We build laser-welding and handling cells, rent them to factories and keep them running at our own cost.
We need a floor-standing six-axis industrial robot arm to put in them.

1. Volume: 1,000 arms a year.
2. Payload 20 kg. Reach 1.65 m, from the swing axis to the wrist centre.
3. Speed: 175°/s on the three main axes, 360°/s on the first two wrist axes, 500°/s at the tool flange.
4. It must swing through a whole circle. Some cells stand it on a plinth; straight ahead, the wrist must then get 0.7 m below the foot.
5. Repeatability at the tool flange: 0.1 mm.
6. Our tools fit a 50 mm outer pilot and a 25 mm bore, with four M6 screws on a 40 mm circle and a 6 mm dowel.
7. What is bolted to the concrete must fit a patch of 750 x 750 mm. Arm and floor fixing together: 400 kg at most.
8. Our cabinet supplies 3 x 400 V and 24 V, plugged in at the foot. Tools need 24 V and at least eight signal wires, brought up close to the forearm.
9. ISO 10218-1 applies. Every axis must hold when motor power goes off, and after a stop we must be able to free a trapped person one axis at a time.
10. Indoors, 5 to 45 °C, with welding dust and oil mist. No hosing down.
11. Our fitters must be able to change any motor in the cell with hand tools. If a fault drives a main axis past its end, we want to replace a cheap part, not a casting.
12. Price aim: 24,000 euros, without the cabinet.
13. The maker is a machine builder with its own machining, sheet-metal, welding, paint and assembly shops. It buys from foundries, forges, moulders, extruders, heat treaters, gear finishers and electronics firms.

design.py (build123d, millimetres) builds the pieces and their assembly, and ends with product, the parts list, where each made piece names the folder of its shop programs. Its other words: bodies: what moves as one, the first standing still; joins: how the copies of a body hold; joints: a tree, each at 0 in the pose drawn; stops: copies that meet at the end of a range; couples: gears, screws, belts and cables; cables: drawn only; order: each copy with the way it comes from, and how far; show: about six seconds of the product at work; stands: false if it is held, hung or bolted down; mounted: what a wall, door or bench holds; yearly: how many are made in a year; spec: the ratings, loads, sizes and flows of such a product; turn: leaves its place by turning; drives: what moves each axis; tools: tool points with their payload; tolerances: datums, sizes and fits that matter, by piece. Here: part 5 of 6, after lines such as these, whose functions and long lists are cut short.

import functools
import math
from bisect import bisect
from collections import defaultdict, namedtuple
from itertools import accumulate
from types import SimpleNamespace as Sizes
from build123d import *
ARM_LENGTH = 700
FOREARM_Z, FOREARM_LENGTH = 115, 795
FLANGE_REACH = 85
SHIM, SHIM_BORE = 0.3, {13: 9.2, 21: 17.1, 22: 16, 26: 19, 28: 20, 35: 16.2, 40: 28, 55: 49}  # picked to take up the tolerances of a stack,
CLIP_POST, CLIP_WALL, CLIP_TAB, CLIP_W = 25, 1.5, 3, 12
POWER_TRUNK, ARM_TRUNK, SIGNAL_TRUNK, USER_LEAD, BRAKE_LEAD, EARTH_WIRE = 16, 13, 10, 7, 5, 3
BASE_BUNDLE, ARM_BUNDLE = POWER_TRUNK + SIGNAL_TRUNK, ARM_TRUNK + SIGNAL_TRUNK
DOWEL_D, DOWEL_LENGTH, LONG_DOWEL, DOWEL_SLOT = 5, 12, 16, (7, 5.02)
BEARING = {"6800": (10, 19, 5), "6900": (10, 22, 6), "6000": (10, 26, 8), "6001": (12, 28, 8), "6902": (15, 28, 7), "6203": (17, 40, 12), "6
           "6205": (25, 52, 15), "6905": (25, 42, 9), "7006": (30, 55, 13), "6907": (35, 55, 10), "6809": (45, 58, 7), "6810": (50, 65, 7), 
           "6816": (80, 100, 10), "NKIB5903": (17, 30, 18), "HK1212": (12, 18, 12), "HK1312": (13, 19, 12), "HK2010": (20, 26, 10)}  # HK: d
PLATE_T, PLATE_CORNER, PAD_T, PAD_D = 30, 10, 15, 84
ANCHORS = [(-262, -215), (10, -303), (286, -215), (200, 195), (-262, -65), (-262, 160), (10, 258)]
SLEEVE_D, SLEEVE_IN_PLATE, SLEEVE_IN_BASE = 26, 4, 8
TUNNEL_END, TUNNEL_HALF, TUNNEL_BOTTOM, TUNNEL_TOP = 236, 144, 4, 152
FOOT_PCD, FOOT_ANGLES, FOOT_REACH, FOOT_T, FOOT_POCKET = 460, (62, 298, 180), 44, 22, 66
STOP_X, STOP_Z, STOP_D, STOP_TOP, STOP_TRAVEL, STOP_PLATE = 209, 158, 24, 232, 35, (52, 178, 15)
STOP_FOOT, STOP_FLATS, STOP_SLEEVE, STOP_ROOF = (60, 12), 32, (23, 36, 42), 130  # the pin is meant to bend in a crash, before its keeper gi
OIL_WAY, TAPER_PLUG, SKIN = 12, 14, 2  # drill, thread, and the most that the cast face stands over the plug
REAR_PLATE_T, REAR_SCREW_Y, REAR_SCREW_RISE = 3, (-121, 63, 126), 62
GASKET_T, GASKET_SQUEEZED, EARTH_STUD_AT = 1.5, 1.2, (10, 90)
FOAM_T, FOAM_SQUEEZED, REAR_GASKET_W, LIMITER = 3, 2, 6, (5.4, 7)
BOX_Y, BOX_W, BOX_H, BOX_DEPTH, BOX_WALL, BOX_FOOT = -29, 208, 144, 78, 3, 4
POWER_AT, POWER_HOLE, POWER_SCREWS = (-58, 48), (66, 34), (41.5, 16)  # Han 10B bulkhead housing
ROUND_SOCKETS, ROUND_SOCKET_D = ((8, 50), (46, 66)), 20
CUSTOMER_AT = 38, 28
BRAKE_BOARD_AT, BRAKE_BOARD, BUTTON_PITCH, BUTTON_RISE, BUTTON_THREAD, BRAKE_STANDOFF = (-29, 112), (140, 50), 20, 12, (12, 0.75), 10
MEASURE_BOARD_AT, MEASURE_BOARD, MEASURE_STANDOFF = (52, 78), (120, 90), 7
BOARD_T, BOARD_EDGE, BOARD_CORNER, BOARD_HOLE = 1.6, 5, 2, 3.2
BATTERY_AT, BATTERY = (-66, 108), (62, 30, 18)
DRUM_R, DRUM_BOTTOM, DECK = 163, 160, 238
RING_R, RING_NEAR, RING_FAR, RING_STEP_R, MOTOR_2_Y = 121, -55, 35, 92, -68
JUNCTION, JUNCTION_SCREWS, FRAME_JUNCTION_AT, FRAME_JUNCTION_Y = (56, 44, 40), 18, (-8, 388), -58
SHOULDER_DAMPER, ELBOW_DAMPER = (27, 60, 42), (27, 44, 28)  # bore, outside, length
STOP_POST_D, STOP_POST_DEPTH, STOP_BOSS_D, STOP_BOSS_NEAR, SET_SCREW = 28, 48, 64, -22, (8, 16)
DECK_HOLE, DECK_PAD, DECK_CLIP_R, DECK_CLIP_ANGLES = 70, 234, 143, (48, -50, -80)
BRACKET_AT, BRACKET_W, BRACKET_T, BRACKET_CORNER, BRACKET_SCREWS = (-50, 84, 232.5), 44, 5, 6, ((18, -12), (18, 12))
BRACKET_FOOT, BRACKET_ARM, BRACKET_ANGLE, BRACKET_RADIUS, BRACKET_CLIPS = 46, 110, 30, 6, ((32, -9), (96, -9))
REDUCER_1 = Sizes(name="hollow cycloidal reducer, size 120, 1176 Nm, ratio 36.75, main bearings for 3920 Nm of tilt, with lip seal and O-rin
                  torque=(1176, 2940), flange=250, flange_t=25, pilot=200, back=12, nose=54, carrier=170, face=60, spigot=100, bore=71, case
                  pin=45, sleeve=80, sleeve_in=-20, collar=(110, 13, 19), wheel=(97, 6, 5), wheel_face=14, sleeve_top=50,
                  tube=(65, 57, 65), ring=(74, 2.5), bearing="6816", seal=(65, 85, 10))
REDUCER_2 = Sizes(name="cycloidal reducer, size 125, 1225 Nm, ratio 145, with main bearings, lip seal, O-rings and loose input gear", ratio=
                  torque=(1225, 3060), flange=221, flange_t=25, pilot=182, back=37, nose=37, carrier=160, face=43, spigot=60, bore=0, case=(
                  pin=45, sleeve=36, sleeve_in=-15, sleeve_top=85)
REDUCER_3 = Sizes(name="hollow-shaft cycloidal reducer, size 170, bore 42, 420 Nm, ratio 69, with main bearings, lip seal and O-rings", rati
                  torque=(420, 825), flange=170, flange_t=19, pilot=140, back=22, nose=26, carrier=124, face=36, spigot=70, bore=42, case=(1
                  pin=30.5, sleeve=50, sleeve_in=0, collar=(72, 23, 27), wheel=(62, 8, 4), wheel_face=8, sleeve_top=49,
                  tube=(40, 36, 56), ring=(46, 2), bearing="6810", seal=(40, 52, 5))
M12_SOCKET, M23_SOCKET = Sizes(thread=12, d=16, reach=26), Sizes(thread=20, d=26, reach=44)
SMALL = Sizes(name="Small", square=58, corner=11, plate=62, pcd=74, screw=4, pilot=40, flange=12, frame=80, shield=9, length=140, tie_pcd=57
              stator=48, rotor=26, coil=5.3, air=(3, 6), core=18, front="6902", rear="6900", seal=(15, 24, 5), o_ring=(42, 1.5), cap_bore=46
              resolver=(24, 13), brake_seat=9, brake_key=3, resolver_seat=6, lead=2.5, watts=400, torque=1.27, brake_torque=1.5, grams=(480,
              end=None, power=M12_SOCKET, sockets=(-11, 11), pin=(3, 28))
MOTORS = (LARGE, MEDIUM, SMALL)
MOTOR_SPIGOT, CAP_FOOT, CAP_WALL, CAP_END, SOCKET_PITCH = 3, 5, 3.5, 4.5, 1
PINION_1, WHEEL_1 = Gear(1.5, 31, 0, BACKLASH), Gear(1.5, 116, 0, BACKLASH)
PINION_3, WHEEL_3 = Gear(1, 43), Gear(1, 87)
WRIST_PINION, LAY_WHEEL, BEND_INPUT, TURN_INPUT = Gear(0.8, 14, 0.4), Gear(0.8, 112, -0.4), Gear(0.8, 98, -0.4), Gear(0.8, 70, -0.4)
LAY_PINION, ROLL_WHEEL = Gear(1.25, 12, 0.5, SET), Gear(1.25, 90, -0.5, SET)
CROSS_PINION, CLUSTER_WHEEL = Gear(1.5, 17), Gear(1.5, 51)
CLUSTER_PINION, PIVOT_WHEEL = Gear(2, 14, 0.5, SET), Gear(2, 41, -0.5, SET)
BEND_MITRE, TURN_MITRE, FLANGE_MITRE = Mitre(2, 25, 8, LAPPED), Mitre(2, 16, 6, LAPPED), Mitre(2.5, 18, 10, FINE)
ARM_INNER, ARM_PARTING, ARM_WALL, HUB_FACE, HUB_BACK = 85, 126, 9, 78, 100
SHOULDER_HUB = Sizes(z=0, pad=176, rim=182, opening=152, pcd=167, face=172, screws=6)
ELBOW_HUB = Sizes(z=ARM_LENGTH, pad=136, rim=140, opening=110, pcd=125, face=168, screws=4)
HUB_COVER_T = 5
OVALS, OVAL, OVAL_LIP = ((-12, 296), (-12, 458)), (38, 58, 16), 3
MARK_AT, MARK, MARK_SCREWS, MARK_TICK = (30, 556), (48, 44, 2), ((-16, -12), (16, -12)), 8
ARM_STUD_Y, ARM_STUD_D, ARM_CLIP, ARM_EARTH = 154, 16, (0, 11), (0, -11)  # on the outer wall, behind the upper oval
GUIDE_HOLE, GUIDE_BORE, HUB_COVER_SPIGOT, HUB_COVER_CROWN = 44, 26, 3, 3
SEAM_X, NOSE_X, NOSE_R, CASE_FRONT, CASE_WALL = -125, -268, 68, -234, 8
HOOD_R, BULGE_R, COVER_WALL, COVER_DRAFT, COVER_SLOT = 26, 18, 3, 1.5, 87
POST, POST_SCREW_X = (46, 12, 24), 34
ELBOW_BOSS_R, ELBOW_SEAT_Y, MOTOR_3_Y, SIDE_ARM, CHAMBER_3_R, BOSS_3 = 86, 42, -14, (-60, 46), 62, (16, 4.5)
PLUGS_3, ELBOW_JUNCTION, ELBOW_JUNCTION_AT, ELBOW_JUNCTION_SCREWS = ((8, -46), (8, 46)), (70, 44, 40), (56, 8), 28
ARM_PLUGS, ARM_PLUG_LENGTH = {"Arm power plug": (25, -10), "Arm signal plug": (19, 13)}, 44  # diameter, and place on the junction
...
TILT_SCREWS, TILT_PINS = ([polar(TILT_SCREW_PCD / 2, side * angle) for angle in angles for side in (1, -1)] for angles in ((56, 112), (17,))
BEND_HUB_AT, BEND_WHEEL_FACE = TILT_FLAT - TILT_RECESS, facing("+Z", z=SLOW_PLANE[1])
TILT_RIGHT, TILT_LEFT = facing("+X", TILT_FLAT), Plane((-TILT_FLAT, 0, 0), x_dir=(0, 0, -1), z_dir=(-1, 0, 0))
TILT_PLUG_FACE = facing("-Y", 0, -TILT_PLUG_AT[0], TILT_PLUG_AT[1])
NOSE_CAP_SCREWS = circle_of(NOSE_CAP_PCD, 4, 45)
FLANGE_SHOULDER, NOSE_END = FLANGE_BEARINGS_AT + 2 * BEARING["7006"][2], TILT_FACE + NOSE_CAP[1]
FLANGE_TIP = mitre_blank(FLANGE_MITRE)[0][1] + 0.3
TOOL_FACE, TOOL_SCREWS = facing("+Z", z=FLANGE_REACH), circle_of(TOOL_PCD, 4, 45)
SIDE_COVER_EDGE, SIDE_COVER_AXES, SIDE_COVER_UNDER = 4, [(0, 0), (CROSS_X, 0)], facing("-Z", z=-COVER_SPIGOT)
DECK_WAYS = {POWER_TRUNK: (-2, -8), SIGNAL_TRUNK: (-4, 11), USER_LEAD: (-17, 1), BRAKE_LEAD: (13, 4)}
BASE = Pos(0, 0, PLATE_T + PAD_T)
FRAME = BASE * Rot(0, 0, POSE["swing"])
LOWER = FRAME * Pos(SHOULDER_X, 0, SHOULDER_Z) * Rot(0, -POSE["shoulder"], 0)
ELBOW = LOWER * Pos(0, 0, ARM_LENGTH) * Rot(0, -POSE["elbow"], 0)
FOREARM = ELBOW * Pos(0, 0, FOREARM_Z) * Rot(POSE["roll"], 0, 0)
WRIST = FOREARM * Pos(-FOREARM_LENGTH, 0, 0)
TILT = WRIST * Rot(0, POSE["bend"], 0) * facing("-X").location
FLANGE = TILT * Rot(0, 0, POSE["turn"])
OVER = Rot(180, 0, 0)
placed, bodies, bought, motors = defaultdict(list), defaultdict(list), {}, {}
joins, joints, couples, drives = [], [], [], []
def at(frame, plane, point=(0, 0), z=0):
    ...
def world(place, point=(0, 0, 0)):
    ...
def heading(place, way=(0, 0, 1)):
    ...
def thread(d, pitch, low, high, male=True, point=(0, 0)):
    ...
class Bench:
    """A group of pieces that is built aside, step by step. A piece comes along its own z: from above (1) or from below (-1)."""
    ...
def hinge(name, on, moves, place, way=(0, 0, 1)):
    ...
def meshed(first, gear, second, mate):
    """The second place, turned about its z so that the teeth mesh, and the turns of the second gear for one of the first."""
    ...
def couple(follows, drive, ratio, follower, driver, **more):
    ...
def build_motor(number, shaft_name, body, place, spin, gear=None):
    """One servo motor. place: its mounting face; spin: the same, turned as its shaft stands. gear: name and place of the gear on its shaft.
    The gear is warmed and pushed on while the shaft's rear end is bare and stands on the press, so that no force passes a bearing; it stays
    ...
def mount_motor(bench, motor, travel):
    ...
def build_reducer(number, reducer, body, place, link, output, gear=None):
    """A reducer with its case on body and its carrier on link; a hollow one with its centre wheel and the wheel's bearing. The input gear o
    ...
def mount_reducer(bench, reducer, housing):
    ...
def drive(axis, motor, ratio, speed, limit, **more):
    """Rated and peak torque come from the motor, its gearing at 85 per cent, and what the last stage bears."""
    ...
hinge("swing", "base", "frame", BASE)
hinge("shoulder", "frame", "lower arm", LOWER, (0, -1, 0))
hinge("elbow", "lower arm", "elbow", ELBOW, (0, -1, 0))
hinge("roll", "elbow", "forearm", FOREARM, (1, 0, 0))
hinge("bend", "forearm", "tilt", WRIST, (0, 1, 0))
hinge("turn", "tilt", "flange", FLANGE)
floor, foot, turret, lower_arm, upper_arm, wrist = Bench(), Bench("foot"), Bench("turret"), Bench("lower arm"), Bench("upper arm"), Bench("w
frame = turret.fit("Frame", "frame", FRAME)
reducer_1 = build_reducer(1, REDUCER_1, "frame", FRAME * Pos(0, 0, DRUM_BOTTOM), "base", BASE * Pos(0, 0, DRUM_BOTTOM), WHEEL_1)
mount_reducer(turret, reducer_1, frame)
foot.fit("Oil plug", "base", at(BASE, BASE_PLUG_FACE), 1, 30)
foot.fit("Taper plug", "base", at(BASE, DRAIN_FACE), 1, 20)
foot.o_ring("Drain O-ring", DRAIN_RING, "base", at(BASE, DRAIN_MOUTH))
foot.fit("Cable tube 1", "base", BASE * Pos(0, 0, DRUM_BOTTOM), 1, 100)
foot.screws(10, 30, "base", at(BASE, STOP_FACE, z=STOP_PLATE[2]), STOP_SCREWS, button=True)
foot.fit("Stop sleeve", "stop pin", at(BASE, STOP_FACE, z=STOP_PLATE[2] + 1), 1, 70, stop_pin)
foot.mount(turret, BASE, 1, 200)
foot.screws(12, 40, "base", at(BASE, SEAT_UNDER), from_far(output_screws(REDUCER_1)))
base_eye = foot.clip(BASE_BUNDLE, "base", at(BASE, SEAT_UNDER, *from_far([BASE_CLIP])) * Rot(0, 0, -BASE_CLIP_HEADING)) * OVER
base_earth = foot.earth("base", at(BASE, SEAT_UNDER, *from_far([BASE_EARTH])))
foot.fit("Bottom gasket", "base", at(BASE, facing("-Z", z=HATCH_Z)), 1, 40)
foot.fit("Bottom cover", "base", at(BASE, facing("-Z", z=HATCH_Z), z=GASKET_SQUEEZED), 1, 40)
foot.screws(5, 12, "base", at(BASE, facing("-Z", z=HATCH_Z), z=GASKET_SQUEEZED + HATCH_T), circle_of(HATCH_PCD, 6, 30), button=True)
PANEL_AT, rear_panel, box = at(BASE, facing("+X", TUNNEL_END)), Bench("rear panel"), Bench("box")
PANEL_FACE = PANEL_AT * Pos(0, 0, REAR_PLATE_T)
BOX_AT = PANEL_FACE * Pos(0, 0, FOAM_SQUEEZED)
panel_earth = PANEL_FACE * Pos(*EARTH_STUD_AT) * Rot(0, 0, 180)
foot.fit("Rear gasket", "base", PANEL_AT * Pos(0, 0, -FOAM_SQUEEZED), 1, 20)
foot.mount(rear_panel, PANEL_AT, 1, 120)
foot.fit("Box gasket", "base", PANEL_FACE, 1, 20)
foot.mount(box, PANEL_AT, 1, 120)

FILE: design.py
foot.several("Washer M5", "base", BOX_AT * Pos(0, 0, BOX_FOOT), REAR_SCREWS[:4], 1, 90)
foot.screws(5, 20, "base", BOX_AT * Pos(0, 0, BOX_FOOT + 1), REAR_SCREWS[:4])
foot.screws(5, 12, "base", PANEL_FACE, REAR_SCREWS[4:], button=True)

floor.several("Anchor", "base", Pos(0, 0, PLATE_T + 32), ANCHORS, 1, 80)
floor.several("Washer M16", "base", Pos(0, 0, PLATE_T), ANCHORS)
floor.several("Nut M16", "base", Pos(0, 0, PLATE_T + 3), ANCHORS)
floor.several("Guide sleeve", "base", Pos(0, 0, PLATE_T - SLEEVE_IN_PLATE), FEET[:2])
floor.several("Foot pad", "base", Pos(0, 0, PLATE_T), FEET)
floor.mount(foot, BASE, 1, 100)
floor.several("Washer M16", "base", BASE * Pos(0, 0, FOOT_T), FEET, 1, 10, sideways=120)
floor.several("Foot bolt", "base", BASE * Pos(0, 0, FOOT_T + 3), FEET, 1, 70, sideways=120)
joints.append({"name": "stop pin", "type": "slide", "on": "base", "moves": "stop pin", "at": world(BASE, (STOP_X, 0, STOP_Z)), "axis": [0, 1, 0], "range": [-STOP_TRAVEL, STOP_TRAVEL]})

# ---- axes 1 and 2
place = at(FRAME, MOTOR_1_FACE)
spin, ratio = meshed(reducer_1.place, WHEEL_1, place, PINION_1)
motor_1 = build_motor(1, "Large motor shaft", "frame", place, spin, ("Swing pinion", spin))
mount_motor(floor, motor_1, 90)
couple("centre 1", "swing", REDUCER_1.ratio, reducer_1.sleeve, reducer_1.carrier, unit=True)
couple("motor 1", "centre 1", ratio, motor_1.gear, reducer_1.wheel)
drive("swing", motor_1, ratio * REDUCER_1.ratio, 175, REDUCER_1.torque)

reducer_2 = build_reducer(2, REDUCER_2, "frame", FRAME * AXIS_2 * Pos(0, 0, -RING_FAR), "lower arm", at(LOWER, NEAR, z=-RING_FAR))
motor_2 = build_motor(2, "Large motor shaft", "frame", at(FRAME, FRAME_NEAR) * Rot(0, 0, 90), at(FRAME, FRAME_NEAR), ("Reducer 2 input", reducer_2.place))
mount_reducer(floor, reducer_2, frame)
mount_motor(floor, motor_2, 140)
couple("motor 2", "shoulder", REDUCER_2.ratio, motor_2.gear, reducer_2.carrier, unit=True)
drive("shoulder", motor_2, REDUCER_2.ratio, 175, REDUCER_2.torque)
for point, face in zip(from_far(DAMPERS_2), SET_SCREW_FACES):
    place = at(FRAME, POST_2_FACE, point)
    post = floor.fit("Shoulder stop post", "frame", place, 1, 60)
    floor.fit("Set screw", "frame", at(FRAME, face, z=SET_SCREW[1] - (STOP_BOSS_D - STOP_POST_D) / 2 - 1), 1, 25)
    floor.fit("Shoulder damper", "frame", place, 1, 50, post)
for name, faces in (("Oil plug", (LEVEL_1_FACE, *PLUG_2_FACES, NECK_PLUG_FACE)), ("Taper plug", (FILLER_1_FACE, FILLER_2_FACE))):
    for face in faces:
        floor.fit(name, "frame", at(FRAME, face), 1, 30)
floor.fit("Deck grommet", "frame", FRAME * Pos(0, 0, DECK), 1, 20, frame)
deck_eyes = [floor.clip(BASE_BUNDLE, "frame", at(FRAME, DECK_FACE, point) * Rot(0, 0, 180 if angle > 0 else angle + 90), hanging=angle < 0)
             for point, angle in zip(DECK_CLIPS, DECK_CLIP_ANGLES)]
floor.fit("Harness bracket", "frame", at(FRAME, BRACKET_FACE), 1, 30)
floor.screws(6, 16, "frame", at(FRAME, BRACKET_FACE, z=BRACKET_T), BRACKET_SCREWS)
bracket_eyes = [floor.clip(ARM_BUNDLE, "frame", at(at(FRAME, BRACKET_FACE), BRACKET_SLOPE, point), post=False, travel=30) for point in BRACKET_CLIPS]
FRAME_JUNCTION = at(FRAME, FRAME_JUNCTION_FACE)
floor.fit("Harness junction", "frame", FRAME_JUNCTION, 1, 30)
floor.screws(5, 16, "frame", FRAME_JUNCTION * Pos(0, 0, 8), JUNCTION_HOLES)

# ---- the lower arm
arm = lower_arm.fit("Lower arm", "lower arm", LOWER)
for face in MARK_FACES:
    lower_arm.fit("Zero mark", "lower arm", at(LOWER, face), 1, 20)
    lower_arm.screws(4, 8, "lower arm", at(LOWER, face, z=MARK[2]), MARK_SCREWS, button=True)
lower_arm.fit("Cable tube 3", "lower arm", at(LOWER, NEAR, (0, ARM_LENGTH), -ELBOW_SEAT_Y), 1, 100)
floor.mount(lower_arm, LOWER, (0, 1, 0), 150)
floor.screws(10, 35, "lower arm", at(LOWER, SHOULDER_BACK), output_screws(REDUCER_2))
arm_earth = floor.earth("lower arm", at(LOWER, ARM_STUD_FACE, ARM_EARTH) * Rot(0, 0, -90))
through_oval = [world(Rot(*LOWER.orientation), move) for move in (((ARM_BUNDLE + CLIP_WALL + 1) / 2, 0, -ARM_CLIP[1]), (0, -100, 0))]
arm_eye = floor.clip(ARM_BUNDLE, "lower arm", at(LOWER, ARM_STUD_FACE, ARM_CLIP) * Rot(0, 0, 90), post=False, travel=12, before=through_oval) * OVER

floor.several("Oval plug", "lower arm", at(LOWER, facing("-Y", y=ARM_INNER)), OVALS, 1, 20, arm)

# ---- the wrist's gear trains, from the flange and the tilt housing back to the motors
LEFT, RIGHT, CROSS = at(WRIST, facing("-Y")), at(WRIST, facing("+Y")), at(WRIST, facing("+X", CROSS_X))
bend_wheel_at = at(TILT, TILT_LEFT, z=-TILT_FLAT)
pivot_at, pivot_ratio = meshed(FLANGE, FLANGE_MITRE, RIGHT, FLANGE_MITRE)
trains = {}
for axis, side, wheel_at, mitre in (("bend", LEFT, bend_wheel_at, BEND_MITRE), ("turn", RIGHT, pivot_at, TURN_MITRE)):
    cluster_at, first = meshed(wheel_at, PIVOT_WHEEL, side * Pos(CHEEK_CENTRES, 0), CLUSTER_PINION)
    cross_at, second = meshed(cluster_at, CLUSTER_WHEEL, side * Pos(CROSS_X, 0), CROSS_PINION)
    mitre_at, third = meshed(cross_at, mitre, CROSS, mitre)
    trains[axis] = Sizes(side=side, cluster_at=cluster_at, cross_at=cross_at, mitre_at=mitre_at, shaft_at=mitre_at * Pos(0, 0, MITRE_APEX) * OVER, ratios=(first, second, -third))
bend, turn = trains["bend"], trains["turn"]

# ---- the elbow housing, with the forearm tube and the two shafts in it
housing = upper_arm.fit("Elbow housing", "elbow", ELBOW)
AXIS_4, TUBE_AT = at(ELBOW, facing("-X", 0, 0, FOREARM_Z)), at(FOREARM, facing("-X"))
FROM_ABOVE, FROM_NEAR = ([250 * v for v in heading(ELBOW, way)] for way in ((0, 0, 1), (0, -1, 0)))
lay_at, lay_ratio = meshed(TUBE_AT, ROLL_WHEEL, at(ELBOW, facing("-X", 0, *LAY_AT)), LAY_PINION)
upper_arm.cup("HK1212", "elbow", at(ELBOW, LAY_FLOOR, z=-BEARING["HK1212"][2]), housing, 1, 90)
roll_bearings = Bench("roll bearings")
cartridge = roll_bearings.fit("Roll cartridge", "elbow", AXIS_4)
rear = roll_bearings.bearing("71914", AXIS_4 * Pos(0, 0, REAR_BEARING_AT), ("forearm", None), ("elbow", cartridge), -1, 30)
roll_bearings.fit("Inner spacer", "forearm", TUBE_AT, 1, 70)
front = roll_bearings.bearing("71914", AXIS_4 * Pos(0, 0, FRONT_BEARING_AT), ("forearm", None), ("elbow", cartridge), 1, 40)
roll_bearings.seal(ROLL_SEAL, "elbow", AXIS_4 * Pos(0, 0, CARTRIDGE_END) * OVER, cartridge, -1, 30)
upper_arm.o_ring("Cartridge O-ring", CARTRIDGE_RING, "elbow", at(ELBOW, NOSE))
upper_arm.mount(roll_bearings, AXIS_4, 1, 70)
upper_arm.screws(5, 20, "elbow", AXIS_4 * Pos(0, 0, CARTRIDGE_END - 5.5), CARTRIDGE_SCREWS)
forearm, hollow_shaft, inner_shaft, lay_shaft, lay_bracket, bend_mitre = (Bench(name) for name in ("forearm", "hollow shaft", "inner shaft", "lay shaft", "lay bracket", "bend mitre"))
tube = forearm.fit("Forearm tube", "forearm", TUBE_AT)
forearm.fit("Seal ring", "forearm", TUBE_AT, -1, 125, tube)
forearm.key(ROLL_KEY, "forearm", TUBE_AT)
sleeve = Bench("wrist sleeve")
sleeve.seal(SLEEVE_SEAL, "forearm", TUBE_AT * Pos(0, 0, SLEEVE_AT[0]), sleeve.fit("Wrist sleeve", "forearm", TUBE_AT), -1, 20)
forearm.mount(sleeve, TUBE_AT, 1, 30)
forearm.fit("Dowel", "forearm", TUBE_AT * Pos(*WRIST_DOWEL, TUBE_FRONT - DOWEL_LENGTH / 2), 1, 20, tube)
tail = forearm.bearing("6905", TUBE_AT * Pos(0, 0, TUBE_END), ("hollow shaft", None), ("forearm", tube), -1, 30)
upper_arm.mount(forearm, TUBE_AT, 1, 140)
roll_wheel = upper_arm.fit("Roll wheel", "forearm", TUBE_AT, -1, 95, tube, FROM_ABOVE)
upper_arm.fit("Lock nut", "forearm", TUBE_AT * Pos(0, 0, ROLL_WHEEL_AT[0] - LOCK_NUT[3]), -1, 60, before=FROM_ABOVE)

hollow = hollow_shaft.fit("Hollow shaft", "hollow shaft", bend.shaft_at)
hollow_shaft.key(HOLLOW_KEYS[1], "hollow shaft", bend.shaft_at)
bend.mitre = bend_mitre.fit("Bend mitre", "hollow shaft", bend.mitre_at, on=hollow)
nose_ring = bend_mitre.bearing("6907", CROSS * Pos(0, 0, MITRE_BEARING_AT), ("hollow shaft", bend.mitre), ("forearm", None), 1, 30)[1]
hollow_shaft.mount(bend_mitre, TUBE_AT, 1, 40)
hollow_shaft.shim("6907", "forearm", CROSS * Pos(0, 0, MITRE_BEARING_AT), 1, 530)
upper_arm.mount(hollow_shaft, TUBE_AT, 1, 540)
upper_arm.key(BEND_KEY, "hollow shaft", bend.shaft_at)
inner = inner_shaft.fit("Inner shaft", "inner shaft", turn.shaft_at)
inner_shaft.bearing("6800", TUBE_AT * Pos(0, 0, HOLLOW_END - BEARING["6800"][2]), ("inner shaft", inner), ("hollow shaft", hollow), 1, 40)
inner_shaft.shim_ring(13, "inner shaft", TUBE_AT * Pos(0, 0, HOLLOW_END))
for key in INNER_KEYS:
    inner_shaft.key(key, "inner shaft", turn.shaft_at)
turn.mitre = inner_shaft.fit("Turn mitre", "inner shaft", turn.mitre_at, -1, 30, inner)
# The lay shaft stands on the press for its wheel and its tail bearing, and goes in with them and with its bracket.
lay, LAY_BRACKET_AT, PLATE_AT = lay_shaft.fit("Lay shaft", "lay shaft", lay_at), at(ELBOW, LAY_FLOOR, z=CASE_FLOOR) * OVER, at(ELBOW, SEAM)
lay_bracket.cup("HK1312", "elbow", LAY_BRACKET_AT * Pos(0, 0, LAY_CUP_AT), lay_bracket.fit("Lay bracket", "elbow", LAY_BRACKET_AT), -1, 20)
lay_shaft.mount(lay_bracket, AXIS_4, -1, 100)
lay_shaft.key(LAY_KEY, "lay shaft", lay_at)
lay_wheel = lay_shaft.fit("Lay wheel", "lay shaft", lay_at, -1, 60, lay)
lay_ring = lay_shaft.bearing("6000", PLATE_AT * Pos(*LAY_AT), ("lay shaft", lay), ("elbow", None), 1, 20)[1]
upper_arm.mount(lay_shaft, AXIS_4, -1, 100)
upper_arm.screws(5, 45, "elbow", at(ELBOW, LAY_FLOOR, z=CASE_FLOOR - LAY_CUP_AT), LAY_SCREWS, travel=90)
bend.wheel = upper_arm.fit("Bend input wheel", "hollow shaft", bend.shaft_at, -1, 45, hollow, FROM_NEAR)
upper_arm.mount(inner_shaft, TUBE_AT, 1, 580)
turn.wheel = upper_arm.fit("Turn input wheel", "inner shaft", turn.shaft_at, -1, 30, inner, FROM_NEAR)
upper_arm.bearing("6900", AXIS_4 * Pos(0, 0, -SEAM_X - BEARING["6900"][2]), ("inner shaft", inner), ("elbow", None), -1, 20)
joins += [[ring[0], shaft, "press"] for ring, shaft in ((rear, tube), (front, tube), (tail, hollow))]

# The motor plate is warmed, and slips over the outer ring of the lay shaft's bearing.
motor_plate = Bench("motor plate")
upper_arm.several("Dowel", "elbow", PLATE_AT * Pos(0, 0, -6), MOTOR_PLATE_DOWELS, 1, 20, housing)
plate = motor_plate.fit("Motor plate", "elbow", PLATE_AT)
motor_plate.shim("6000", "elbow", PLATE_AT * Pos(*LAY_AT), -1)
joins.append([lay_ring, plate, "press"])
upper_arm.mount(motor_plate, PLATE_AT, 1, 15, FROM_ABOVE)
upper_arm.screws(5, 16, "elbow", PLATE_AT * Pos(0, 0, MOTOR_PLATE_T - 5.5), MOTOR_PLATE_SCREWS)

# ---- the wrist
fork, tilt, nose, pivot = wrist.fit("Wrist fork", "forearm", WRIST), Bench("tilt"), Bench("nose"), Bench("pivot")
joins.append([nose_ring, fork, "press"])
flange, cap = nose.fit("Tool flange", "flange", FLANGE), Bench("nose cap")
cap.seal(FLANGE_SEAL, "tilt", TILT * Pos(0, 0, NOSE_END) * OVER, cap.fit("Nose cap", "tilt", TILT), -1, 20)
nose.mount(cap, TILT, -1, 70)
nose.shim("7006", "tilt", TILT * Pos(0, 0, FLANGE_SHOULDER - BEARING["7006"][2]), -1, 60)
pair = [nose.bearing("7006", TILT * Pos(0, 0, FLANGE_SHOULDER - k * BEARING["7006"][2]), ("flange", flange), ("tilt", None), -1, 60)[1] for k in (1, 2)]
nose.shim_ring(35, "flange", FLANGE * Pos(0, 0, FLANGE_BEARINGS_AT - SHIM), -1, 40)
nose.key(FLANGE_KEY, "flange", FLANGE)
flange_mitre = nose.fit("Flange mitre", "flange", FLANGE, -1, 40, flange)
nose.fit("End washer", "flange", FLANGE * Pos(0, 0, FLANGE_TIP - 0.3) * OVER, 1, 20)
nose.screws(5, 12, "flange", FLANGE * Pos(0, 0, FLANGE_TIP - 0.3 - END_WASHER[2]) * OVER, [(0, 0)], button=True)
body = tilt.fit("Tilt housing", "tilt", TILT)
tilt.fit("Oil plug", "tilt", at(TILT, TILT_PLUG_FACE), 1, 20)
tilt.mount(nose, TILT, 1, 70)
tilt.screws(4, 16, "tilt", TILT * Pos(0, 0, NOSE_END), NOSE_CAP_SCREWS, button=True)
joins += [[ring, body, "press"] for ring in pair]
wrist.mount(tilt, TILT, 1, 120)
turn.last = pivot.fit("Pivot shaft", "pivot", pivot_at)
pivot.shim_ring(21, "pivot", RIGHT * Pos(0, 0, PIVOT_RING[0] - SHIM), 1, 70)
trunnion, TRUNNION_PLACE = Bench("trunnion"), at(TILT, TILT_RIGHT, z=-TILT_FLAT)
journal = trunnion.fit("Trunnion", "tilt", TRUNNION_PLACE, on=body)
trunnion.bearing("NKIB5903", RIGHT * Pos(0, 0, PIVOT_BEARING_AT), ("pivot", turn.last), ("tilt", journal), -1, 30)
pivot.mount(trunnion, RIGHT, 1, 70)
wrist.mount(pivot, RIGHT, 1, 80)
hub = Bench("bend wheel")
bend.last = hub.fit("Bend wheel", "tilt", bend_wheel_at)
hub.several("Hardened pin", "tilt", bend_wheel_at * Pos(0, 0, BEND_HUB_AT - TILT_PIN[1] / 2), from_far(TILT_PINS), -1, 20, bend.last)
# The bend wheel lies on the press for its bearing, and goes with it into the warmed fork.
for train, bench, way, stub, sizes in ((bend, hub, -1, bend.last, HUB_SEAL), (turn, wrist, 1, journal, TRUNNION_SEAL)):
    wrist.seal(sizes, "forearm", train.side * Pos(0, 0, FORK_GAP), fork)
    bench.bearing("6809", train.side * Pos(0, 0, WELL_FLOOR - BEARING["6809"][2]), ("tilt", stub), ("forearm", fork), way, 60)
    wrist.cup("HK2010", "forearm", train.side * Pos(CHEEK_CENTRES, 0, WELL_FLOOR - CUP_SUNK), fork)
wrist.mount(hub, LEFT, 1, 70)
wrist.screws(8, 40, "tilt", bend_wheel_at * Pos(0, 0, SLOW_PLANE[1] - TILT_SCREW_SINK[1]), TILT_SCREWS)
# No anvil reaches the pivot here: its wheel has a light fit, and slides on when it is warmed to 150 C.
wrist.key(PIVOT_KEY, "pivot", pivot_at)
turn.output = wrist.fit("Turn wheel", "pivot", pivot_at, 1, 40, turn.last)
bend.output = bend.last
for axis, train in trains.items():
    cross, cluster, cover = Bench(f"{axis} cross shaft"), Bench(f"{axis} cluster"), Bench(f"{axis} cover")
    train.cross = cross.fit(f"{axis.title()} cross shaft", cross.name, train.cross_at)
    cross.bearing("6907", train.side * Pos(CROSS_X, 0, WELL_FLOOR - BEARING["6907"][2]), (cross.name, train.cross), ("forearm", fork), 1, 50)
    wrist.mount(cross, train.side, 1, 70)
    train.cluster = cluster.fit("Cluster shaft", cluster.name, train.cluster_at)
    cluster.key(CLUSTER_KEY, cluster.name, train.cluster_at)
    train.cluster_wheel = cluster.fit("Cluster wheel", cluster.name, train.cluster_at, 1, 30, train.cluster)
    wrist.mount(cluster, train.side, 1, 40)
    lid = cover.fit("Side cover", "forearm", train.side * Pos(0, 0, CHEEK_FACE))
    cover.cup("HK2010", "forearm", train.side * Pos(CHEEK_CENTRES, 0, COVER_BEARING_AT + CUP_SUNK) * OVER, lid, 1, 20)
    for point, shaft in zip(SIDE_COVER_AXES, [("pivot" if train is turn else "tilt", train.last), (cross.name, train.cross)]):
        if shaft[0] != "pivot":  # the trunnion locates the pivot
            cover.shim("6000", "forearm", train.side * Pos(*point, COVER_BEARING_AT), -1)
        cover.bearing("6000", train.side * Pos(*point, COVER_BEARING_AT), shaft, ("forearm", lid), -1, 20)
    wrist.mount(cover, train.side, 1, 30)
    wrist.screws(4, 12, "forearm", train.side * Pos(0, 0, CHEEK_FACE + SIDE_COVER_T - 4.5), SIDE_COVER_SCREWS)
    hinge(cross.name, "forearm", cross.name, train.cross_at)
    hinge(cluster.name, "forearm", cluster.name, train.cluster_at)
for face in FORK_PLUG_FACES:
    wrist.fit("Oil plug", "forearm", at(WRIST, face), 1, 20)
wrist.o_ring("Wrist O-ring", WRIST_RING, "forearm", at(WRIST, FORK_BACK))
upper_arm.mount(wrist, TUBE_AT, 1, 140)
upper_arm.screws(6, 20, "forearm", TUBE_AT * Pos(0, 0, TUBE_FRONT - TUBE_FLANGE) * OVER, WRIST_SCREWS, sideways=80)

# ---- axes 4, 5 and 6. Each shaft turns on the body that bears it, so the motors of 5 and 6 also turn with the axes before them.
for name, on, place in (("lay shaft", "elbow", lay_at), ("hollow shaft", "forearm", TUBE_AT), ("inner shaft", "forearm", TUBE_AT), ("pivot", "tilt", RIGHT)):
    hinge(name, on, name, place)
ROLL_SENSE = BEND_SENSE = -1
couple("lay shaft", "roll", ROLL_SENSE * lay_ratio, lay, roll_wheel)
couple("pivot", "turn", pivot_ratio, turn.last, flange_mitre)
for axis, leader, sense, shaft in (("bend", "bend", BEND_SENSE, "hollow shaft"), ("turn", "pivot", 1, "inner shaft")):
    train = trains[axis]
    couple(f"{axis} cluster", leader, sense * train.ratios[0], train.cluster, train.output)
    couple(f"{axis} cross shaft", f"{axis} cluster", train.ratios[1], train.cross, train.cluster_wheel)
    couple(shaft, f"{axis} cross shaft", train.ratios[2], train.mitre, train.cross)
for number, axis, point, shaft, wheel, wheel_at, gear, onward, speed, limit, more in (
        (4, "roll", WRIST_MOTORS_AT[0], "lay shaft", lay_wheel, lay_at, LAY_WHEEL, lay_ratio, 360, (65, 160), {}),
        (5, "bend", WRIST_MOTORS_AT[1], "hollow shaft", bend.wheel, bend.shaft_at, BEND_INPUT, math.prod(bend.ratios), 360, (65, 160), {"with": "roll"}),
        (6, "turn", WRIST_MOTORS_AT[2], "inner shaft", turn.wheel, turn.shaft_at, TURN_INPUT, math.prod(turn.ratios), 500, (21, 55), {"with": "bend"})):
    place = PLATE_AT * Pos(*point, MOTOR_PLATE_T)
    spin, ratio = meshed(wheel_at, gear, place, WRIST_PINION)
    motor = build_motor(number, f"{axis.title()} motor shaft", "elbow", place, spin)
    mount_motor(upper_arm, motor, 260)
    couple(motor.rotor, shaft, ratio, motor.shaft, wheel)
    drive(axis, motor, ratio * onward, speed, limit, **more)

# ---- axis 3
reducer_3 = build_reducer(3, REDUCER_3, "elbow", at(ELBOW, NEAR, z=-ELBOW_SEAT_Y), "lower arm", at(LOWER, NEAR, (0, ARM_LENGTH), -ELBOW_SEAT_Y), WHEEL_3)
mount_reducer(upper_arm, reducer_3, housing)
upper_arm.seal(REDUCER_3.seal, "elbow", at(ELBOW, ELBOW_NEAR) * OVER, housing, -1, 200)
place = at(ELBOW, ELBOW_NEAR, (MOTOR_3_X, 0)) * Rot(0, 0, 90)
spin, ratio = meshed(reducer_3.place, WHEEL_3, place, PINION_3)
motor_3 = build_motor(3, "Elbow motor shaft", "elbow", place, spin, ("Elbow pinion", spin))
mount_motor(upper_arm, motor_3, 200)
couple("centre 3", "elbow", REDUCER_3.ratio, reducer_3.sleeve, reducer_3.carrier, unit=True)
couple("motor 3", "centre 3", ratio, motor_3.gear, reducer_3.wheel)
drive("elbow", motor_3, ratio * REDUCER_3.ratio, 175, REDUCER_3.torque)
ELBOW_JUNCTION_PLACE, SIDE_PLATE_AT = at(ELBOW, ELBOW_JUNCTION_FACE), at(ELBOW, facing("+Y", y=SIDE_PLATE_Y))
elbow_junction = upper_arm.fit("Elbow junction", "elbow", ELBOW_JUNCTION_PLACE, 1, 200)
upper_arm.screws(5, 16, "elbow", ELBOW_JUNCTION_PLACE * Pos(0, 0, 8), ELBOW_JUNCTION_HOLES)
for face in (*CASE_PLUG_FACES, *PLUG_3_FACES):
    upper_arm.fit("Oil plug", "elbow", at(ELBOW, face), 1, 200)
upper_arm.fit("Oil plug", "elbow", at(ELBOW, CASE_DRAIN_FACE), 1, 30)
upper_arm.fit("User socket", "elbow", at(ELBOW, USER_SOCKET_FACE), 1, 150)
for place in POST_PLACES:
    upper_arm.fit("Cover post", "elbow", ELBOW * place, (0, 1, 0), 60)
    upper_arm.screws(4, 55, "elbow", at(ELBOW * place, facing("+X", POST[0])), [(POST_FOOT_SCREW.Y, POST_FOOT_SCREW.Z)])
elbow_stop, STOP_BLOCK_AT = Bench("elbow stop"), SIDE_PLATE_AT * Pos(0, 0, SIDE_PLATE_T)
block, place = elbow_stop.fit("Stop block", "elbow", STOP_BLOCK_AT), at(STOP_BLOCK_AT, STOP_BLOCK_TOP, *from_far([DAMPER_3_AT]))
elbow_stop.fit("Damper", "elbow", place, 1, 40, elbow_stop.fit("Elbow stop post", "elbow", place, 1, 30, block))
upper_arm.fit("Side plate", "elbow", SIDE_PLATE_AT, 1, 40)
upper_arm.mount(elbow_stop, SIDE_PLATE_AT, 1, 40)
upper_arm.screws(10, 25, "elbow", STOP_BLOCK_AT * Pos(0, 0, STOP_BLOCK_T - STOP_BLOCK_SINK), from_far(STOP_BLOCK_SCREWS))
floor.mount(upper_arm, ELBOW, (0, -1, 0), 200)
floor.screws(8, 35, "lower arm", at(LOWER, facing("+Y", 0, HUB_BACK, ARM_LENGTH)), output_screws(REDUCER_3))

# ---- covers and pointer
arm_plugs = [ELBOW_JUNCTION_PLACE * Pos(x, 0, ELBOW_JUNCTION[2]) for _, x in ARM_PLUGS.values()]
for name, place in zip(ARM_PLUGS, arm_plugs):
    floor.fit(name, "elbow", place, 1, 20, elbow_junction)
for name, hub in (("Shoulder", SHOULDER_HUB), ("Elbow hub", ELBOW_HUB)):
    place = at(LOWER, facing("+Y", 0, hub.face, hub.z), z=GASKET_SQUEEZED)
    floor.fit(f"{name} gasket", "lower arm", place * Pos(0, 0, -GASKET_SQUEEZED), 1, 20)
    lid = floor.fit(f"{name} cover", "lower arm", place, 1, 20)
    floor.screws(5, 12, "lower arm", place * Pos(0, 0, HUB_COVER_T), circle_of(hub.pcd, hub.screws, 180 / hub.screws), button=True)
    if hub is SHOULDER_HUB:
        floor.fit("Cable guide", "lower arm", place * Pos(0, 0, HUB_COVER_T + HUB_COVER_CROWN), 1, 20, lid)
floor.fit("Elbow cover", "elbow", ELBOW, (1, 0, 0), 260)
for place in POST_PLACES:
    face = at(ELBOW * place, POST_FACE, z=COVER_WALL)
    floor.fit("Cover washer", "elbow", face, 1, 20)
    floor.screws(5, 12, "elbow", face * Pos(0, 0, COVER_WASHER[2]), [(0, 0)], button=True)
floor.fit("Pointer", "flange", FLANGE * Pos(0, 0, FLANGE_REACH), 1, 20)
floor.screws(6, 12, "flange", FLANGE * Pos(0, 0, FLANGE_REACH + POINTER_DISC[1] - 6), TOOL_SCREWS)


# ---------------------------------------------------------------- harness
def cable(d, finish, *runs):
    """Each run is a body, its frame, and points in that frame; a point may carry its direction as three more numbers."""
    marks = [(body, Vector(world(frame, p[:3])), heading(frame, p[3:]) if p[3:] else None) for body, frame, *points in runs for p in points]
    chords = [(b[1] - a[1]).normalized() for a, b in zip(marks, marks[1:])]
    ways = [(a + b).normalized() for a, b in zip(chords[:1] + chords, chords + chords[-1:])]
    cables.append({"d": d, "finish": finish, "through": [[body, [round(v, 2) for v in p], given or [round(v, 4) for v in way]] for (body, p, given), way in zip(marks, ways)]})


def plug(motor, socket):
    """The last run of a lead: straight into the power (0) or signal (1) socket of a motor."""
    return motor.body, at(motor.place, socket_faces(motor.sizes)[socket]), (0, 0, (motor.sizes.power, M12_SOCKET)[socket].reach, 0, 0, -1)


def clipped(body, eye, place, way=1):
    """The straight run of a lead through a clip, at its place (y, z) in the bundle."""
    return body, eye, *((way * x, *place, way, 0, 0) for x in (-CLIP_W / 2, CLIP_W / 2))


def bundled(body, frame, place, marks):
    """The runs of a lead at its place in a bundle, whose middle passes marks (x, y, z, heading, climb)."""
    return [(body, frame * Pos(x, y, z) * Rot(0, 0, way) * Rot(0, -climb, 0), (0, *place, 1, 0, 0)) for x, y, z, way, climb in marks]


def earthed(body, terminal):
    return body, terminal, (12, 0, 4.5, -1, 0, 0)


# Where each lead lies in its bundle, and the ways of the bundles
BASE_PLACES = {POWER_TRUNK: (5, 0), SIGNAL_TRUNK: (-8, 0), USER_LEAD: (-2.8, -9), BRAKE_LEAD: (-2.5, 9.5)}
ARM_PLACES = {ARM_TRUNK: (-5, 0), SIGNAL_TRUNK: (6.5, 0), USER_LEAD: (2.3, -7.6), EARTH_WIRE: (2, 7)}
SPIRAL_R, SPIRAL_Z = 168, 47
SLACK = [(139, -104, 50, 149, 0), (113, -66, 47, 100, -8), (45, -5, 36, 177, -2)]
SPIRAL = [(-81, -113, 48, 191, 4), *((*polar(SPIRAL_R, angle), SPIRAL_Z, angle - 90, 0) for angle in range(210, 35, -28)), (138, 61, 48, -103, 2), (78, 10, 51, 184, 1),
          (16, 3, 73, 191, 46), (0, 0, 114, 188, 90)]
TO_AXIS_2 = [(-91, 257, 324, 160, 12), (-139, 257, 369, 208, 72), (-153, 239, 416, 246, 45)]
UP_THE_ARM = [(0, 182, 0, 270, 0), (0, 144, 16, 270, 45), (0, 130, 50, 270, 90), (-26, 134, 250, 270, 90)]


def through_axis_1(d):
    """A lead of the base lies slack up to its clip. From there a loose spiral on the floor and the rise through the cable tube take the twist of the swing."""
    place = BASE_PLACES[d]
    return (*bundled("base", BASE, place, SLACK), clipped("base", base_eye, place), *bundled("base", BASE, place, SPIRAL),
            ("frame", FRAME, (*DECK_WAYS[d], DECK - 12, 0, 0, 1), (*DECK_WAYS[d], DECK + 4, 0, 0, 1)))

def through_axis_2(d):
    """A lead of the arm is clipped along the bracket, enters on the axis, and takes the twist of the shoulder on its way up to the clip in the arm."""
    place = ARM_PLACES[d]
    return (*(clipped("frame", eye, place) for eye in bracket_eyes), *bundled("frame", FRAME, place, TO_AXIS_2), *bundled("lower arm", LOWER, place, UP_THE_ARM))


cables, BEIGE, ORANGE, DARK, RED, BLUE, EARTH = [], "#cdbfae rubber", "#b4381c rubber", "black rubber", "red rubber", "blue rubber", "#7fb52a rubber"
LID_X, FLOOR_Z = TUNNEL_END + REAR_PLATE_T + FOAM_SQUEEZED + BOX_DEPTH, -PLATE_T - PAD_T
for d, (y, z), reach, far in ((20, POWER_AT, 76, (720, -10)), (13, ROUND_SOCKETS[0], 58, (720, 60)), (13, ROUND_SOCKETS[1], 58, (720, 150))):
    cable(d, BEIGE, ("base", BASE, (LID_X + reach, y, z, 1, 0, 0), (560, (y + far[1]) / 2, z / 2), (*far, FLOOR_Z + d / 2 + 8), (far[0] + 120, far[1] + 40, FLOOR_Z + d / 2, 1, 0.4, 0)))

# in the box and on the rear plate
BOARD_X, BRAKE_X = TUNNEL_END - MEASURE_STANDOFF - BOARD_T, LID_X - BOX_WALL - BRAKE_STANDOFF - BOARD_T
cable(6, DARK, ("base", BASE, (LID_X - 16, *ROUND_SOCKETS[0], -1, 0, 0), (266, -16, 44), (233, -44, 41), (195, -27, 43), (197, 3, 48), (BOARD_X, 14, 50, 1, 0, 0)))
cable(5, DARK, ("base", BASE, (LID_X - 16, *ROUND_SOCKETS[1], -1, 0, 0), (286, 39, 74), (286, 26, 90), (BRAKE_X, 20, 98, 1, 0, 0)))
for finish, s in ((RED, 1.25), (DARK, -1.25)):
    cable(1.5, finish, ("base", BASE, (TUNNEL_END - 8, BATTERY_AT[0] + BATTERY[0] / 2, BATTERY_AT[1] + s, 0, 1, 0), (214, -14, 108 + s), (210, 4, 108 + s), (BOARD_X, 11 - s, 108, 1, 0, 0)))
cable(EARTH_WIRE, EARTH, ("base", BASE, (LID_X - 14, -32, 58, -1, 0, 0), (270, -30, 72), (250, -22, 88)), earthed("base", panel_earth))

# Each lead that leaves the rear plate has slack, so that the plate draws 75 mm off and tips outward for the battery and the plugs
cable(EARTH_WIRE, EARTH, ("base", BASE, (LID_X - 14, -36, 60, -1, 0, 0), (236, -42, 70), (185, -30, 78), (170, 40, 80), (140, 70, 80), (115, 30, 78), (104, -14, 76)), earthed("base", base_earth))
cable(BRAKE_LEAD, DARK, ("base", BASE, (BRAKE_X, -65, 98, -1, 0, 0), (271, -70, 87), (237, -72, 72), (185, -92, 64)),
      *through_axis_1(BRAKE_LEAD), ("frame", FRAME, (14, -7, 294), (10, -48, 335), (8, -68, 366, 0, -0.3, 1)))

# the trunks: through axis 1, round the back of motor 1, along the rim of the deck and up to the junction on the frame
for d, finish, start, over, behind, up in (
        (POWER_TRUNK, ORANGE, [(LID_X - 14, *POWER_AT, -1, 0, 0), (261, -65, 55), (183, -117, 53)],
         [(1, 1, 272), (11, 26, 293), (29, 53, 297), (64, 81, 282)], [(145, 75, 281), (177, 32, 281), (185, -32, 274), (160, -83, 264)], [(-16, -165, 267), (-40, -160, 308), (-36, -136, 355), (-24, -98, 378, 0.2, 1, 0.4)]),
        (SIGNAL_TRUNK, DARK, [(BOARD_X, 67, 43, -1, 0, 0), (187, 41, 50), (209, -83, 56)],
         [(0, 20, 267), (12, 44, 280), (45, 80, 268)], [(149, 80, 261), (186, 36, 266), (186, -29, 261), (159, -81, 243)], [(-20, -160, 248), (-43, -140, 289), (-38, -108, 330), (-30, -84, 366, 0.1, 0.5, 1)])):
    (first, *rim), rise = deck_eyes, BASE_PLACES[d][0]
    cable(d, finish, ("base", BASE, *start), *through_axis_1(d), ("frame", FRAME, *over),
          clipped("frame", first, (0, rise), -1), ("frame", FRAME, *behind), *(clipped("frame", eye, (0, -rise), -1) for eye in rim), ("frame", FRAME, *up))

# to motors 1 and 2
JUNCTION_BACK, JUNCTION_LID = FRAME_JUNCTION_AT[0] + JUNCTION[0] / 2, FRAME_JUNCTION_Y - JUNCTION[2]
for number, socket, d, *points in ((1, 0, 10, (JUNCTION_BACK, -90, 402, 1, -0.8, 0.4), (58, -131, 429), (86, -127, 450)),
                                   (1, 1, 7, (JUNCTION_BACK, -90, 390, 1, -0.4, 0.4), (69, -111, 420), (111, -108, 450)),
                                   (2, 0, 10, (0, JUNCTION_LID, 378, 0, -1, 0.1), (-1, -203, 402), (-17, -270, 427)),
                                   (2, 1, 7, (0, JUNCTION_LID, 398, 0, -1, 0.1), (-7, -204, 420), (-31, -271, 450))):
    cable(d, DARK, ("frame", FRAME, *points), plug(motors[number], socket))


# from that junction through axis 2, up the lower arm, and through axis 3 to the plugs on the junction in the elbow
for d, finish, s, end, start, turning in zip(
        (ARM_TRUNK, SIGNAL_TRUNK), (ORANGE, DARK), (-1, 1), arm_plugs,
        ([(JUNCTION_BACK, -70, 374, 1, 0.8, -0.3), (41, -20, 352), (8, 42, 317), (-25, 74, 279), (-49, 115, 256)], [(JUNCTION_BACK, -70, 392, 1, 0.8, -0.3), (36, -20, 368), (4, 36, 330), (-36, 72, 286), (-62, 114, 258)]),
        ([(-7, -26, -11), (-35, -111, -58), (-6, -156, -48), (39, -152, -20)], [(-8, -49, 13), (-24, -108, 40), (0, -138, 41), (38, -135, 31)])):
    cable(d, finish, ("frame", FRAME, *start), *through_axis_2(d), clipped("lower arm", arm_eye, ARM_PLACES[d]),
          ("lower arm", LOWER, (7 * s - 4, 142, 603), (7 * s, 136, 676), (7 * s, HUB_BACK - 4, ARM_LENGTH - 2, 0, -1, 0)),
          ("elbow", ELBOW, (6 * s, MOTOR_3_Y + 30, 3 * s, 0, -1, 0), *turning), ("elbow", end, (0, 0, ARM_PLUG_LENGTH, 0, 0, -1)))
cable(EARTH_WIRE, EARTH, ("frame", FRAME, (JUNCTION_BACK, -80, 383, 1, 0.8, -0.3), (46, -20, 361), (16, 46, 328), (-28, 82, 290), (-56, 116, 274)), *through_axis_2(EARTH_WIRE),
      ("lower arm", LOWER, (-20, 146, 380)), earthed("lower arm", arm_earth))

# The user lead runs in one length, with no plug on its way, from the customer socket through all three axes to the user socket
cable(USER_LEAD, BLUE, ("base", BASE, (LID_X - 16, *CUSTOMER_AT, -1, 0, 0), (267, 11, 27), (262, -36, 29), (236, -76, 35), (186, -98, 37)), *through_axis_1(USER_LEAD),
      ("frame", FRAME, (-23, 14, 267), (-38, 50, 268), (-56, 100, 251)), *through_axis_2(USER_LEAD), clipped("lower arm", arm_eye, ARM_PLACES[USER_LEAD]),
      ("lower arm", LOWER, (-8, 113, 588), (49, 119, 631), (25, 133, 695), (2, HUB_BACK - 4, ARM_LENGTH + 10, 0, -1, 0)),
      ("elbow", ELBOW, (-3, MOTOR_3_Y + 30, 10, 0, -1, 0), (-12, -40, 21), (-43, -91, 58), (-87, -138, 56), (-114, -148, 20)), ("elbow", at(ELBOW, USER_SOCKET_FACE), (0, 0, -14, 0, 0, 1)))

# from the top of the junction in the elbow to motors 3 to 6
ELBOW_JUNCTION_TOP = ELBOW_JUNCTION_AT[1] + ELBOW_JUNCTION[0] / 2
for number, socket, d, start, *points in (
        (3, 0, 6, (52, -47), (48, -70, 76), (41, -125, 67), (39, -155, 21)), (3, 1, 6, (41, -47), (36, -70, 74), (29, -120, 69), (33, -149, 33)),
        (5, 0, 5, (63, -47), (75, -46, 77), (70, -45, 97)), (5, 1, 5, (72, -47), (85, -47, 86), (78, -45, 115)),
        (4, 0, 5, (63, -35), (89, -30, 95), (81, -41, 157)), (4, 1, 5, (72, -35), (94, -36, 101), (87, -41, 176)),
        (6, 0, 5, (63, -23), (78, -5, 81), (77, 23, 107)), (6, 1, 5, (72, -23), (86, -5, 87), (83, 25, 127))):
    cable(d, DARK, ("elbow", ELBOW, (*start, ELBOW_JUNCTION_TOP, 0, 0, 1), *points), plug(motors[number], socket))

# in each motor, from its sockets to the winding, the brake and the resolver
for motor in motors.values():
    size = motor.sizes
    lean = 0 if size is SMALL else -1
    power, signal = ((motor.body, at(motor.place, face), (0, 0, -5, 0, down, -1)) for face, down in zip(socket_faces(size), (lean, 0)))
    x, y = lead_at(size)
    top, (d, length) = cap_z(size) + size.brake[1], size.resolver
    pins = (0.4 * d, top + length, 0, 0, -1) if size is SMALL else (0.5 - d / 2, top + length - 6, 0, 1, 0)
    for finish, (u, v) in zip((ORANGE, DARK, BLUE), circle_of(0.55 * size.lead, 3, 90, (x, y))):
        cable(0.45 * size.lead, finish, power, (motor.body, motor.place, (u, v, top + 1 + 14 * lean, 0, 0, -1), (u, v, size.frame - MOTOR_SPIGOT + 1, 0, 0, -1), (u, v + size.air[1] / 4, winding(size)[1] - 0.5)))
    for finish, side in ((RED, 1), (DARK, -1)):
        cable(1.2, finish, power, (motor.body, motor.place, (5 * side, y + 0.5, top - 3 + 3 * lean, 0, 0, -1), (5 * side, 0.5 - size.brake[0] / 2, top - 13 + 3 * lean)))
        cable(1.5, BLUE, signal, (motor.body, motor.place, (3 * side, *pins)))

WHITE, BLACK = "#e9e9e4 paint", "black paint"
S235, S355, SHEET, FREE, C45, ALLOY, CASE = "mild steel S235", "structural steel S355", "steel DC01", "free-cutting steel 11SMnPb30", "steel C45", "alloy steel 42CrMo4", "case-hardening steel 16MnCr5"
DUCTILE, A356, A380, AL, PROFILE = "ductile iron", "aluminium A356", "aluminium A380", "aluminium 6061-T6", "aluminium 6063-T6"
MADE = [
    (S235, WHITE, "Floor plate", "Harness bracket"), (S355, WHITE, "Stop keeper", "Stop block"), (S355, "blackened steel", "Shoulder stop post"), (ALLOY, "blackened steel", "Elbow stop post"),
    (SHEET, WHITE, "Bottom cover", "Rear plate", "Side plate"), (FREE, "blackened steel", "Foot pad"),
    (FREE, "steel", "Guide sleeve", "Inner spacer"), (C45, "zinc steel", "Stop pin"), ("cast iron", WHITE, "Base"), (DUCTILE, WHITE, "Frame", "Lower arm", "Forearm tube"),
    (A356, WHITE, "Elbow housing", "Wrist fork"), ("PC-ABS", "#e9e9e4 plastic", "Elbow cover"), ("PC-ABS V0", "black plastic", "Connector box"),
    ("foam", "black rubber", "Rear gasket", "Box gasket"), ("rubber NBR", "black rubber", *ROUND_GASKETS, "Oval plug"), ("FR4", "green plastic", "Brake board", "Measurement board"), ("stainless steel 304", "stainless steel", "Zero mark"),
    (C45, "steel", "Cable tube 1", "Cable tube 3", "Trunnion"), ("bearing steel 100Cr6", "steel", "Seal ring"),
    (AL, WHITE, "Shoulder cover", "Elbow hub cover", "Side cover"), (AL, "aluminium", "Motor plate", "Lay bracket", "Wrist sleeve"),
    (PROFILE, "aluminium", "Cover post"), (C45, WHITE, "Tilt housing", "Roll cartridge", "Nose cap"), (ALLOY, "steel", "Tool flange", "Hollow shaft", "Inner shaft"), (AL, BLACK, "Pointer"),
    *[(material, WHITE, *(f"{motor.name} motor {part}" for motor in MOTORS)) for part, material in (("flange", AL), ("frame", PROFILE), ("shield", AL), ("cap", A380))],
    (CASE, "steel", "Centre wheel 1", "Centre wheel 3", "Lay shaft", "Cluster shaft", "Bend wheel", *SHAFTS, *WHEELS, *MITRES)]
made = {name: {"folder": name.lower().replace(" ", "_"), "material": material, "finish": finish} for material, finish, *names in MADE for name in names}


def unit(text, material, finish, grams, *threads):
    return {"bought": text, "material": material, "finish": finish, "grams": grams, **({"threads": list(threads)} if threads else {})}


bought |= {name: {"bought": size} for name, size in (
    ("Anchor", f"ROD M16x{PLATE_T + 32}"), ("Washer M16", "ISO7089 M16"), ("Washer M5", "ISO7089 M5"), ("Nut M16", "ISO4032 M16"), ("Foot bolt", "ISO4017 M16x60"), ("Standoff", "STANDOFF M3x10"),
    ("Earth stud", "STUD M5x12"), ("Nut M5", "ISO4032 M5"), ("Nut M4", "ISO4032 M4"), ("Nut M20", "ISO4035 M20x1.5"), ("Tapping screw", "TAPPING 2.9x9.5"),
    ("Set screw", "ISO4026 M{}x{}".format(*SET_SCREW)), ("Dowel", f"ISO2338 {DOWEL_D}x{DOWEL_LENGTH}"), ("Long dowel", f"ISO2338 {DOWEL_D}x{LONG_DOWEL}"))}
bought |= {
    "End washer": unit("wide washer 5.3 x 20 x 1.5", "steel", "zinc steel", 3), "Cover washer": unit("wide washer ISO 7093 M5, black", "steel", "blackened steel", 2),
    "Lock nut": unit("lock nut KMK 12, M60 x 2, with locking insert", "steel C45", "steel", 200, thread(*LOCK_NUT[:2], 0, LOCK_NUT[3], False)),
    "Oil plug": unit("screw plug DIN 908 M12 x 1.5 with sealing ring", "steel", "blackened steel", 13, thread(12, 1.5, -12, 0)),
    "Taper plug": unit(f"taper screw plug DIN 906 M{TAPER_PLUG} x 1.5, with sealing coat", "steel", "blackened steel", 8, thread(TAPER_PLUG, 1.5, -8, 0)),
    **{name: unit("polyurethane tube {1} x {0}, 90 Shore A, {2} long".format(*sizes), "TPU", "#d8d4c8 plastic", grams)
       for name, sizes, grams in (("Shoulder damper", SHOULDER_DAMPER, 112), ("Damper", ELBOW_DAMPER, 32), ("Stop sleeve", STOP_SLEEVE, 30))},
    "Hardened pin": unit("hardened dowel pin ISO 8734 A, {} m6 x {}".format(*TILT_PIN), "bearing steel 100Cr6", "steel", 4),
    "Clip post": unit("hexagon spacer M5 x 25, male and female", "steel", "zinc steel", 11, thread(5, 0.8, -8, 0), thread(5, 0.8, CLIP_POST - 10, CLIP_POST, False)),
    "Earth terminal": unit("toothed ring terminal M5, 2.5 mm2", "copper", "nickel", 1),
    "Cable guide": unit(f"slit cable guide with brush seal, bore {GUIDE_BORE}, for a {GUIDE_HOLE} mm hole", "TPU", "black plastic", 20),
    "Deck grommet": unit(f"slit sealing grommet for four cables, for a {DECK_HOLE} mm hole", "rubber EPDM", "black rubber", 70),
    "Brake button": unit("sealed push button 12 mm with guard ring, IP67, 28 V 2 A, solder pins", "PA6", "black plastic", 4, thread(*BUTTON_THREAD, 4 - BOX_WALL - BRAKE_STANDOFF, 0)),
    "Button nut": unit("panel nut M12 x 0.75", "brass", "nickel", 1, thread(*BUTTON_THREAD, 0, 2, False)),
    "Battery": unit("lithium battery pack 7.2 V 2.6 Ah with protection and thermistor, in its holder", "ABS", "blue plastic", 60),
    "Harness junction": unit("moulded harness junction, 630 V 30 A", "PA6", "#e9e9e4 plastic", 120),
    "Elbow junction": unit("moulded harness junction with two sealed push-pull sockets, 630 V 10 A", "PA6", "#e9e9e4 plastic", 150),
    "Arm power plug": unit("sealed push-pull plug, keyed, 18 poles 630 V 10 A", "brass", "nickel", 70),
    "Arm signal plug": unit("sealed push-pull plug, keyed, 32 poles 60 V 1.5 A", "brass", "nickel", 40),
    "Power socket": unit("heavy-duty connector size 10B, 6 poles 690 V 40 A, 12 poles 400 V 10 A and earth, with its plug", "aluminium A380", "grey paint", 380),
    "Round socket": unit("round connector M20, 12 poles 60 V 8 A, with its plug", "brass", "nickel", 110, thread(ROUND_SOCKET_D, 1.5, -16, 0)),
    "Customer socket": unit("round connector M20, 60 V, 2 poles 8 A and 10 poles 1 A, pins, with its cap", "PA6", "black plastic", 30, thread(ROUND_SOCKET_D, 1.5, -16, 0)),
    "User socket": unit("round connector M20, 60 V, 2 poles 8 A and 10 poles 1 A, sockets, with its cap", "PA6", "black plastic", 60, thread(ROUND_SOCKET_D, 1.5, -14, 0)),
    "Limiter": unit("split compression limiter for M5, {1} x {0} x {2}".format(*LIMITER, BOX_FOOT + FOAM_SQUEEZED), "steel", "zinc steel", 1),
    "Large power socket": unit("servo connector M23, 3 poles 630 V 30 A, earth and 4 signal poles, thread M20 x 1, with its plug", "brass", "black plastic", 110,
                               thread(M23_SOCKET.thread, SOCKET_PITCH, -5, 0)),
    "Motor power socket": unit("miniature servo connector, 3 poles 630 V 14 A, earth and 2 brake poles, thread M12 x 1, with its plug", "brass", "black plastic", 22, thread(M12_SOCKET.thread, SOCKET_PITCH, -5, 0)),
    "Motor signal socket": unit("round connector M12, 8 poles 30 V 2 A, with its plug", "brass", "black plastic", 22, thread(M12_SOCKET.thread, SOCKET_PITCH, -5, 0))}


def copies(name, piece):
    return [place * piece for place in placed[name]]


if __name__ == "__main__":
    assembly = Compound(children=[
        *copies("Floor plate", make_floor_plate()),  # Floor plate
        *copies("Frame", make_frame()),  # Frame
        *copies("Centre wheel 1", make_centre_wheel(REDUCER_1, WHEEL_1)),  # Centre wheel 1
        *copies("Base", make_base()),  # Base
        *copies("Cable tube 1", make_cable_tube(REDUCER_1)),  # Cable tube 1
        *copies("Stop pin", make_stop_pin()),  # Stop pin
        *copies("Stop keeper", make_stop_keeper()),  # Stop keeper
        *copies("Bottom gasket", make_round_gasket("Bottom gasket")),  # Bottom gasket
        *copies("Bottom cover", make_bottom_cover()),  # Bottom cover
        *copies("Rear plate", make_rear_plate()),  # Rear plate
        *copies("Measurement board", make_measurement_board()),  # Measurement board
